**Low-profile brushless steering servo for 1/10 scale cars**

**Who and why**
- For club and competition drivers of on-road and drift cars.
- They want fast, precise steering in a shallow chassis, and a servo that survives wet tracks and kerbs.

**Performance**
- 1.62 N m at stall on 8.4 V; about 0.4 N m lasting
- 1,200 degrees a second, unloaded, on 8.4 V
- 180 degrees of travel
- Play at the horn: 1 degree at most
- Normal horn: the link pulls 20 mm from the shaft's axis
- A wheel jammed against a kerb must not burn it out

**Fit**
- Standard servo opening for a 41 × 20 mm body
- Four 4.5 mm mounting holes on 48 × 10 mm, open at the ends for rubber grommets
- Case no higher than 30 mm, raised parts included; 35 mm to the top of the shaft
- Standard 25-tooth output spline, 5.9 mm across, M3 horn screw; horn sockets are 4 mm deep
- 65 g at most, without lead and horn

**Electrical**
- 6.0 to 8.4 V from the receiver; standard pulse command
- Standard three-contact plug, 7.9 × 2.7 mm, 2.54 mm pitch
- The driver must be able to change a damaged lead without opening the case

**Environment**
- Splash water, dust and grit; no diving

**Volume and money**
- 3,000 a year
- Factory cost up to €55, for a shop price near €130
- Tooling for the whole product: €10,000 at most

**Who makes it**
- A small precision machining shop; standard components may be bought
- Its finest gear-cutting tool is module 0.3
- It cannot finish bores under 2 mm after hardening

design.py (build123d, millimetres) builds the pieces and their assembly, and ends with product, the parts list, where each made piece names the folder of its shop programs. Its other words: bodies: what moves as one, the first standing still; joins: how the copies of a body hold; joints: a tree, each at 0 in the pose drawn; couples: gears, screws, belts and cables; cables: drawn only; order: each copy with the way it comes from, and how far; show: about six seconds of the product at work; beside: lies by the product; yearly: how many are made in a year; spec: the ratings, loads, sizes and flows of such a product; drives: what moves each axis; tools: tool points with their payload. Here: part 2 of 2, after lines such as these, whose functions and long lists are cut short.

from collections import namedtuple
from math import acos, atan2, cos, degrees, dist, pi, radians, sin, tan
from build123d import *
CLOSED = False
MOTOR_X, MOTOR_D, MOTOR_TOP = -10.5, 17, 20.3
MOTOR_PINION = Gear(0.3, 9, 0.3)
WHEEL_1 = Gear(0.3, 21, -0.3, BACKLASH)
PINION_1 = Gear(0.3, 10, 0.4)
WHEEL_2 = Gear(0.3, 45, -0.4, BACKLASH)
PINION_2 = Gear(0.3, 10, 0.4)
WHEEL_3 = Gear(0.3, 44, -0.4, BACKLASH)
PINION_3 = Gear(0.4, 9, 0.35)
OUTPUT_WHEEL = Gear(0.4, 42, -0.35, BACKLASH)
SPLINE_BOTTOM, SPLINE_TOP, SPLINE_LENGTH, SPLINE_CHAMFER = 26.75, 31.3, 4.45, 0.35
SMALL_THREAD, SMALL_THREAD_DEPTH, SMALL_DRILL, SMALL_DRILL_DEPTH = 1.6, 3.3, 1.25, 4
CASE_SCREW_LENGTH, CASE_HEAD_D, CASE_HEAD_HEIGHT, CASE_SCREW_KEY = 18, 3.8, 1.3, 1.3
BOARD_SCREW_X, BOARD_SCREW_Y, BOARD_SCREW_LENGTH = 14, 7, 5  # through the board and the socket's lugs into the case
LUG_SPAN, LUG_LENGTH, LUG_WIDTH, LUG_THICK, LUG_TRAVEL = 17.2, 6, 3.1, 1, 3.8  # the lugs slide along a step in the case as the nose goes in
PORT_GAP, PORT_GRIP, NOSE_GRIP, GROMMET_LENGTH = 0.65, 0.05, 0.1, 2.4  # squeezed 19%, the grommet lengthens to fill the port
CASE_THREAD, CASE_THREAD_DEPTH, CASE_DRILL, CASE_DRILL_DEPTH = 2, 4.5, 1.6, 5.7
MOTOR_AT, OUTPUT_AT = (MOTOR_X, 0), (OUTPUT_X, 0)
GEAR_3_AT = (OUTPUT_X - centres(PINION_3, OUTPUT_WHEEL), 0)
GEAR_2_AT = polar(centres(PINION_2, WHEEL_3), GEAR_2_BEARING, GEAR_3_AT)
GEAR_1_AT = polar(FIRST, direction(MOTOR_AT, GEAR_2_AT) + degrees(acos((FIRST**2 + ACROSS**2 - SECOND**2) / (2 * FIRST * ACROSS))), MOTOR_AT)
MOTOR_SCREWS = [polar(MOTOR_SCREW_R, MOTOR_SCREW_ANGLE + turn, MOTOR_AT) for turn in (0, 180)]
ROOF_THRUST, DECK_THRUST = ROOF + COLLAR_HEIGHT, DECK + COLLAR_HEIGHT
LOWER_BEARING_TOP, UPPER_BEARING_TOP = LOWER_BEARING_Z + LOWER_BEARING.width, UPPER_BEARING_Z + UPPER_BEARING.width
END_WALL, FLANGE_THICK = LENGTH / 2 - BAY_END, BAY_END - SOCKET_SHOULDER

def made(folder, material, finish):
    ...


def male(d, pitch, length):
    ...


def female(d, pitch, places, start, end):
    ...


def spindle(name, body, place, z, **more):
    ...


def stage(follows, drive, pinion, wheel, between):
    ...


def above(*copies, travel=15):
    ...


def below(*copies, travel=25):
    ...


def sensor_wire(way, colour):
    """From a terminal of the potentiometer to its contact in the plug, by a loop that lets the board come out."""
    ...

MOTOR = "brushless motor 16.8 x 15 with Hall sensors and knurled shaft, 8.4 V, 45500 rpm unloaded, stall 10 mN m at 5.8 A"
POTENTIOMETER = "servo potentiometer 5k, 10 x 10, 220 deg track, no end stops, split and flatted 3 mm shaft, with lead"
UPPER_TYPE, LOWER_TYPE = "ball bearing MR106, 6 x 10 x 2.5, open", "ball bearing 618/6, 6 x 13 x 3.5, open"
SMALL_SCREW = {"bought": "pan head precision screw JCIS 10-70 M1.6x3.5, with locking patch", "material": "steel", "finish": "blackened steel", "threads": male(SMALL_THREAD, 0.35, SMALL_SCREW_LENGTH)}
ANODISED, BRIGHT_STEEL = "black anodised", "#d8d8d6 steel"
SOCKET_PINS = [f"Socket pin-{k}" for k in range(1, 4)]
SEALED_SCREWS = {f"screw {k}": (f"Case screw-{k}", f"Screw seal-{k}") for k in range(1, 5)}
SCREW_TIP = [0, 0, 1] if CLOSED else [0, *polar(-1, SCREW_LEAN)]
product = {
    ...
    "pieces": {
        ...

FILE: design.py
        "Long pin": made("long_pin", "bearing steel 100Cr6", BRIGHT_STEEL),
        "Output gear": made("output_gear", "stainless steel 420", BRIGHT_STEEL),
        "Control board": made("control_board", "FR4", "green"),
        "Thermal pad": made("thermal_pad", "silicone", "light blue rubber"),
        "Lead socket": made("lead_socket", "PBT-GF30", "black plastic"),
        "Port grommet": made("port_grommet", "rubber NBR", "black rubber"),
        "Motor stator": {"bought": MOTOR, "material": "steel", "finish": "nickel", "grams": 14, "threads": female(SMALL_THREAD, 0.35, MOTOR_SCREWS, MOTOR_TOP, MOTOR_TOP - SMALL_DRILL_DEPTH)},
        "Motor rotor": {"bought": MOTOR, "material": "steel", "finish": "steel", "grams": 3},
        "Potentiometer body": {"bought": POTENTIOMETER, "material": "PBT-GF30", "finish": "black plastic", "grams": 0.7},
        "Potentiometer shaft": {"bought": POTENTIOMETER, "material": "acetal (POM)", "finish": "white plastic", "grams": 0.2},
        "Bearing inner ring": {"bought": UPPER_TYPE, "material": "bearing steel 100Cr6", "finish": BRIGHT_STEEL, "grams": 0.25},
        "Bearing outer ring": {"bought": UPPER_TYPE, "material": "bearing steel 100Cr6", "finish": BRIGHT_STEEL, "grams": 0.3},
        "Lower bearing inner ring": {"bought": LOWER_TYPE, "material": "bearing steel 100Cr6", "finish": BRIGHT_STEEL, "grams": 0.9},
        "Lower bearing outer ring": {"bought": LOWER_TYPE, "material": "bearing steel 100Cr6", "finish": BRIGHT_STEEL, "grams": 1},
        "Shaft seal": {"bought": "ORING 5.8x0.8", "material": "rubber NBR", "finish": "black rubber"},
        "Case seal": {"bought": "O-ring 34 x 0.5, stretched round the lip", "material": "rubber NBR", "finish": "black rubber"},
        "Screw seal": {"bought": "ORING 1.9x0.5", "material": "rubber NBR", "finish": "black rubber"},
        "Case screw": {"bought": "low head socket screw M2x18, head 3.8 x 1.3, A2, with locking patch", "material": "stainless steel 304", "finish": "blackened steel", "threads": male(CASE_THREAD, 0.4, CASE_SCREW_LENGTH)},
        "Motor screw": SMALL_SCREW,
        "Potentiometer screw": SMALL_SCREW,
        "Board screw": {**SMALL_SCREW, "bought": "pan head precision screw JCIS 10-70 M1.6x5, with locking patch", "threads": male(SMALL_THREAD, 0.35, BOARD_SCREW_LENGTH)},
        "Socket pin": {"bought": "right-angle header pin, 0.64 square, gold-plated", "material": "brass C260", "finish": "gold"},
        "Sensor socket": {"bought": "socket JST SM03B-SRSS-TB", "material": "PA6", "finish": "beige plastic", "grams": 0.1},
        "Sensor plug": {"bought": "plug JST SHR-03V-S", "material": "PA6", "finish": "white plastic", "grams": 0.05},
    },
    # The lower bearing turns by its outer ring, the upper one by its inner ring; both are pushed on by hand
    "bodies": {
        "case": ["Middle case-1"],
        "output": ["Output gear-1", "Lower bearing outer ring-1", "Bearing inner ring-1", "Shaft seal-1", "Potentiometer shaft-1"],
        "gear 3": ["Third pinion-1", "Third wheel-1"],
        "gear 2": ["Second pinion-1", "Second wheel-1"],
        "gear 1": ["First pinion-1", "First wheel-1"],
        "rotor": ["Motor rotor-1", "Motor pinion-1"],
    },
    "joins": [
        ["Motor pinion-1", "Motor rotor-1", "press"],
        *[[f"{name} wheel-1", f"{name} pinion-1", "press"] for name in ("First", "Second", "Third")],
        *[[pin, "Middle case-1", "press"] for pin in ("Short pin-1", "Short pin-2", "Long pin-1")],
        ["Potentiometer shaft-1", "Output gear-1", "press"],  # only by the spring of its prongs
        # The O-rings are only stretched on
        ["Shaft seal-1", "Output gear-1", "press"],
        *[[seal, screw, "press"] for screw, seal in SEALED_SCREWS.values()],
        *[[seal, "Middle case-1", "press"] for seal in ("Case seal-1", "Case seal-2")],
        ["Thermal pad-1", "Bottom cover-1", "glue"],  # it sticks by its own tacky back
        ["Port grommet-1", "Middle case-1", "press"],  # its own rubber grips the port, and its flange is caught
        ["Sensor plug-1", "Sensor socket-1", "press"],  # it is plugged in by hand and holds by friction
        *[["Lead socket-1", pin, "overmould"] for pin in SOCKET_PINS],
        *[[part, "Control board-1", "solder"] for part in ("Motor stator-1", "Sensor socket-1", *SOCKET_PINS)],
    ],
    "joints": [
        spindle("output", "output", OUTPUT_AT, LOWER_BEARING_TOP, range=[-90, 90]),
        spindle("gear 3", "gear 3", GEAR_3_AT, DECK_THRUST),
        spindle("gear 2", "gear 2", GEAR_2_AT, ROOF_THRUST, lifts_off=not CLOSED),  # only the top cover keeps it on its pin
        spindle("gear 1", "gear 1", GEAR_1_AT, ROOF_THRUST),
        spindle("rotor", "rotor", MOTOR_AT, MOTOR_TOP),
    ],
    "couples": [
        stage("gear 3", "output", PINION_3, OUTPUT_WHEEL, ["Third pinion-1", "Output gear-1"]),
        stage("gear 2", "gear 3", PINION_2, WHEEL_3, ["Second pinion-1", "Third wheel-1"]),
        stage("gear 1", "gear 2", PINION_1, WHEEL_2, ["First pinion-1", "Second wheel-1"]),
        stage("rotor", "gear 1", MOTOR_PINION, WHEEL_1, ["Motor pinion-1", "First wheel-1"]),
    ],
    # The lasting 0.4 N m is an estimate: there the motor takes 1.4 A, loses 3 W and warms the case by 45 K.
    # Stall is borne for seconds only: the board itself limits the current, to 6 A cold and to 1.5 A at 130 C.
    # The controller reads current and temperature, to back off sooner; its program is left out
    # 10 mN m x 216 x 75% = 1.62 N m at stall; 45500 rpm x 95% / 216 = 1200 degrees a second
    "drives": [{"joint": "output", "by": ["Motor stator-1", "Motor rotor-1"], "rated": 0.4, "peak": 1.62, "speed": 1200, "brake": False}],
    "tools": [{"on": "Output gear-1", "at": [*OUTPUT_AT, SPLINE_TOP], "payload_kg": 0.01}],
    # Supply: 6 to 8.4 V, 5.8 A at stall, from the receiver through the lead socket to the board's inner planes.
    # Bridge rail: the supply behind a 5 milliohm shunt, 6 A at most: three half bridges (12 A switches) and their three gate drivers.
    # 4 V, 30 mA, from the board's regulator: controller, current monitor, thermistor, Hall sensors, potentiometer.
    # Motor: its three phase pins and five Hall pins are soldered into the board; the thermistor lies under it, beside a phase pin.
    # Potentiometer: three wires and a keyed plug to the controller's converter. Command: the lead socket's third contact.
    # There is no brake, fan, fuse or stop button; the low switches are held off while the controller is without supply or in reset.
    "cables": [sensor_wire(1, "black rubber"), sensor_wire(0, "yellow rubber"), sensor_wire(-1, "red rubber")],
    "order": [
        {"put": ["Middle case-1"]},
        above("Short pin-1", "Short pin-2", "Long pin-1"),  # an anvil in the motor's seat backs the roof
        {"group": "motor", "steps": [{"put": ["Motor stator-1", "Motor rotor-1"]}, above("Motor pinion-1")]},
        below("@motor"),
        above("Motor screw-1", "Motor screw-2"),
        below("Potentiometer body-1", "Potentiometer shaft-1"),
        below("Potentiometer screw-1", "Potentiometer screw-2"),
        {"put": ["Port grommet-1"], "path": [[-GROMMET_LENGTH - FLANGE_THICK, 0, 0], [0, 0, -12]]},
        {"group": "socket", "steps": [{"put": SOCKET_PINS}, above("Lead socket-1")]},  # it is moulded round them
        {"put": ["@socket"], "path": [[-LUG_TRAVEL, 0, 0], [0, 0, -12]]},
        # The plug hangs on the potentiometer's lead, and goes in while the board is held just under the case
        {"group": "board", "steps": [{"put": ["Control board-1"]}, above("Sensor socket-1"), {"put": ["Sensor plug-1"], "path": [[-3.05, 0, 0], [0, 0, 10]]}]},
        below("@board"),
        below("Board screw-1", "Board screw-2"),  # the pins of motor and socket are soldered after this
        below("Case seal-1"),
        {"group": "bottom", "steps": [{"put": ["Bottom cover-1"]}, above("Thermal pad-1")]},
        below("@bottom"),
        # The potentiometer's flats stand free above the boss, and are set to mid-travel there.
        # The lower bearing centres the gear on the boss 1 mm before the slot meets them; the two lead-ins take up 15 degrees.
        {"group": "output", "steps": [{"put": ["Output gear-1"]}, below("Lower bearing inner ring-1", "Lower bearing outer ring-1")]},
        above("@output", travel=20),
        {"group": "gear 3", "steps": [{"put": ["Third pinion-1"]}, above("Third wheel-1")]},
        above("@gear 3", travel=20),
        above("Bearing inner ring-1", "Bearing outer ring-1"),
        above("Shaft seal-1"),
        {"group": "gear 1", "steps": [{"put": ["First pinion-1"]}, below("First wheel-1")]},
        above("@gear 1"),
        {"group": "gear 2", "steps": [{"put": ["Second pinion-1"]}, above("Second wheel-1")]},
        above("@gear 2"),
        above("Case seal-2", travel=20),
        above("Top cover-1", travel=20),
        *[{"group": name, "steps": [{"put": [screw]}, {"put": [seal], "from": SCREW_TIP, "travel": 20}]} for name, (screw, seal) in SEALED_SCREWS.items()],
        *[(below if CLOSED else above)(f"@{name}") for name in SEALED_SCREWS],
    ],
    "beside": [] if CLOSED else ["Top cover-1", *[copy for pair in SEALED_SCREWS.values() for copy in pair]],
    "show": [
        {"move": {"output": 60}, "seconds": 1.5},
        {"move": {"output": -60}, "seconds": 3},
        {"move": {"output": 0}, "seconds": 1.5},
    ],
    "spec": {"grams": 55, "volts": 8.4, "loads": [{"joint": "output", "newton_metres": 1.62}]},
}
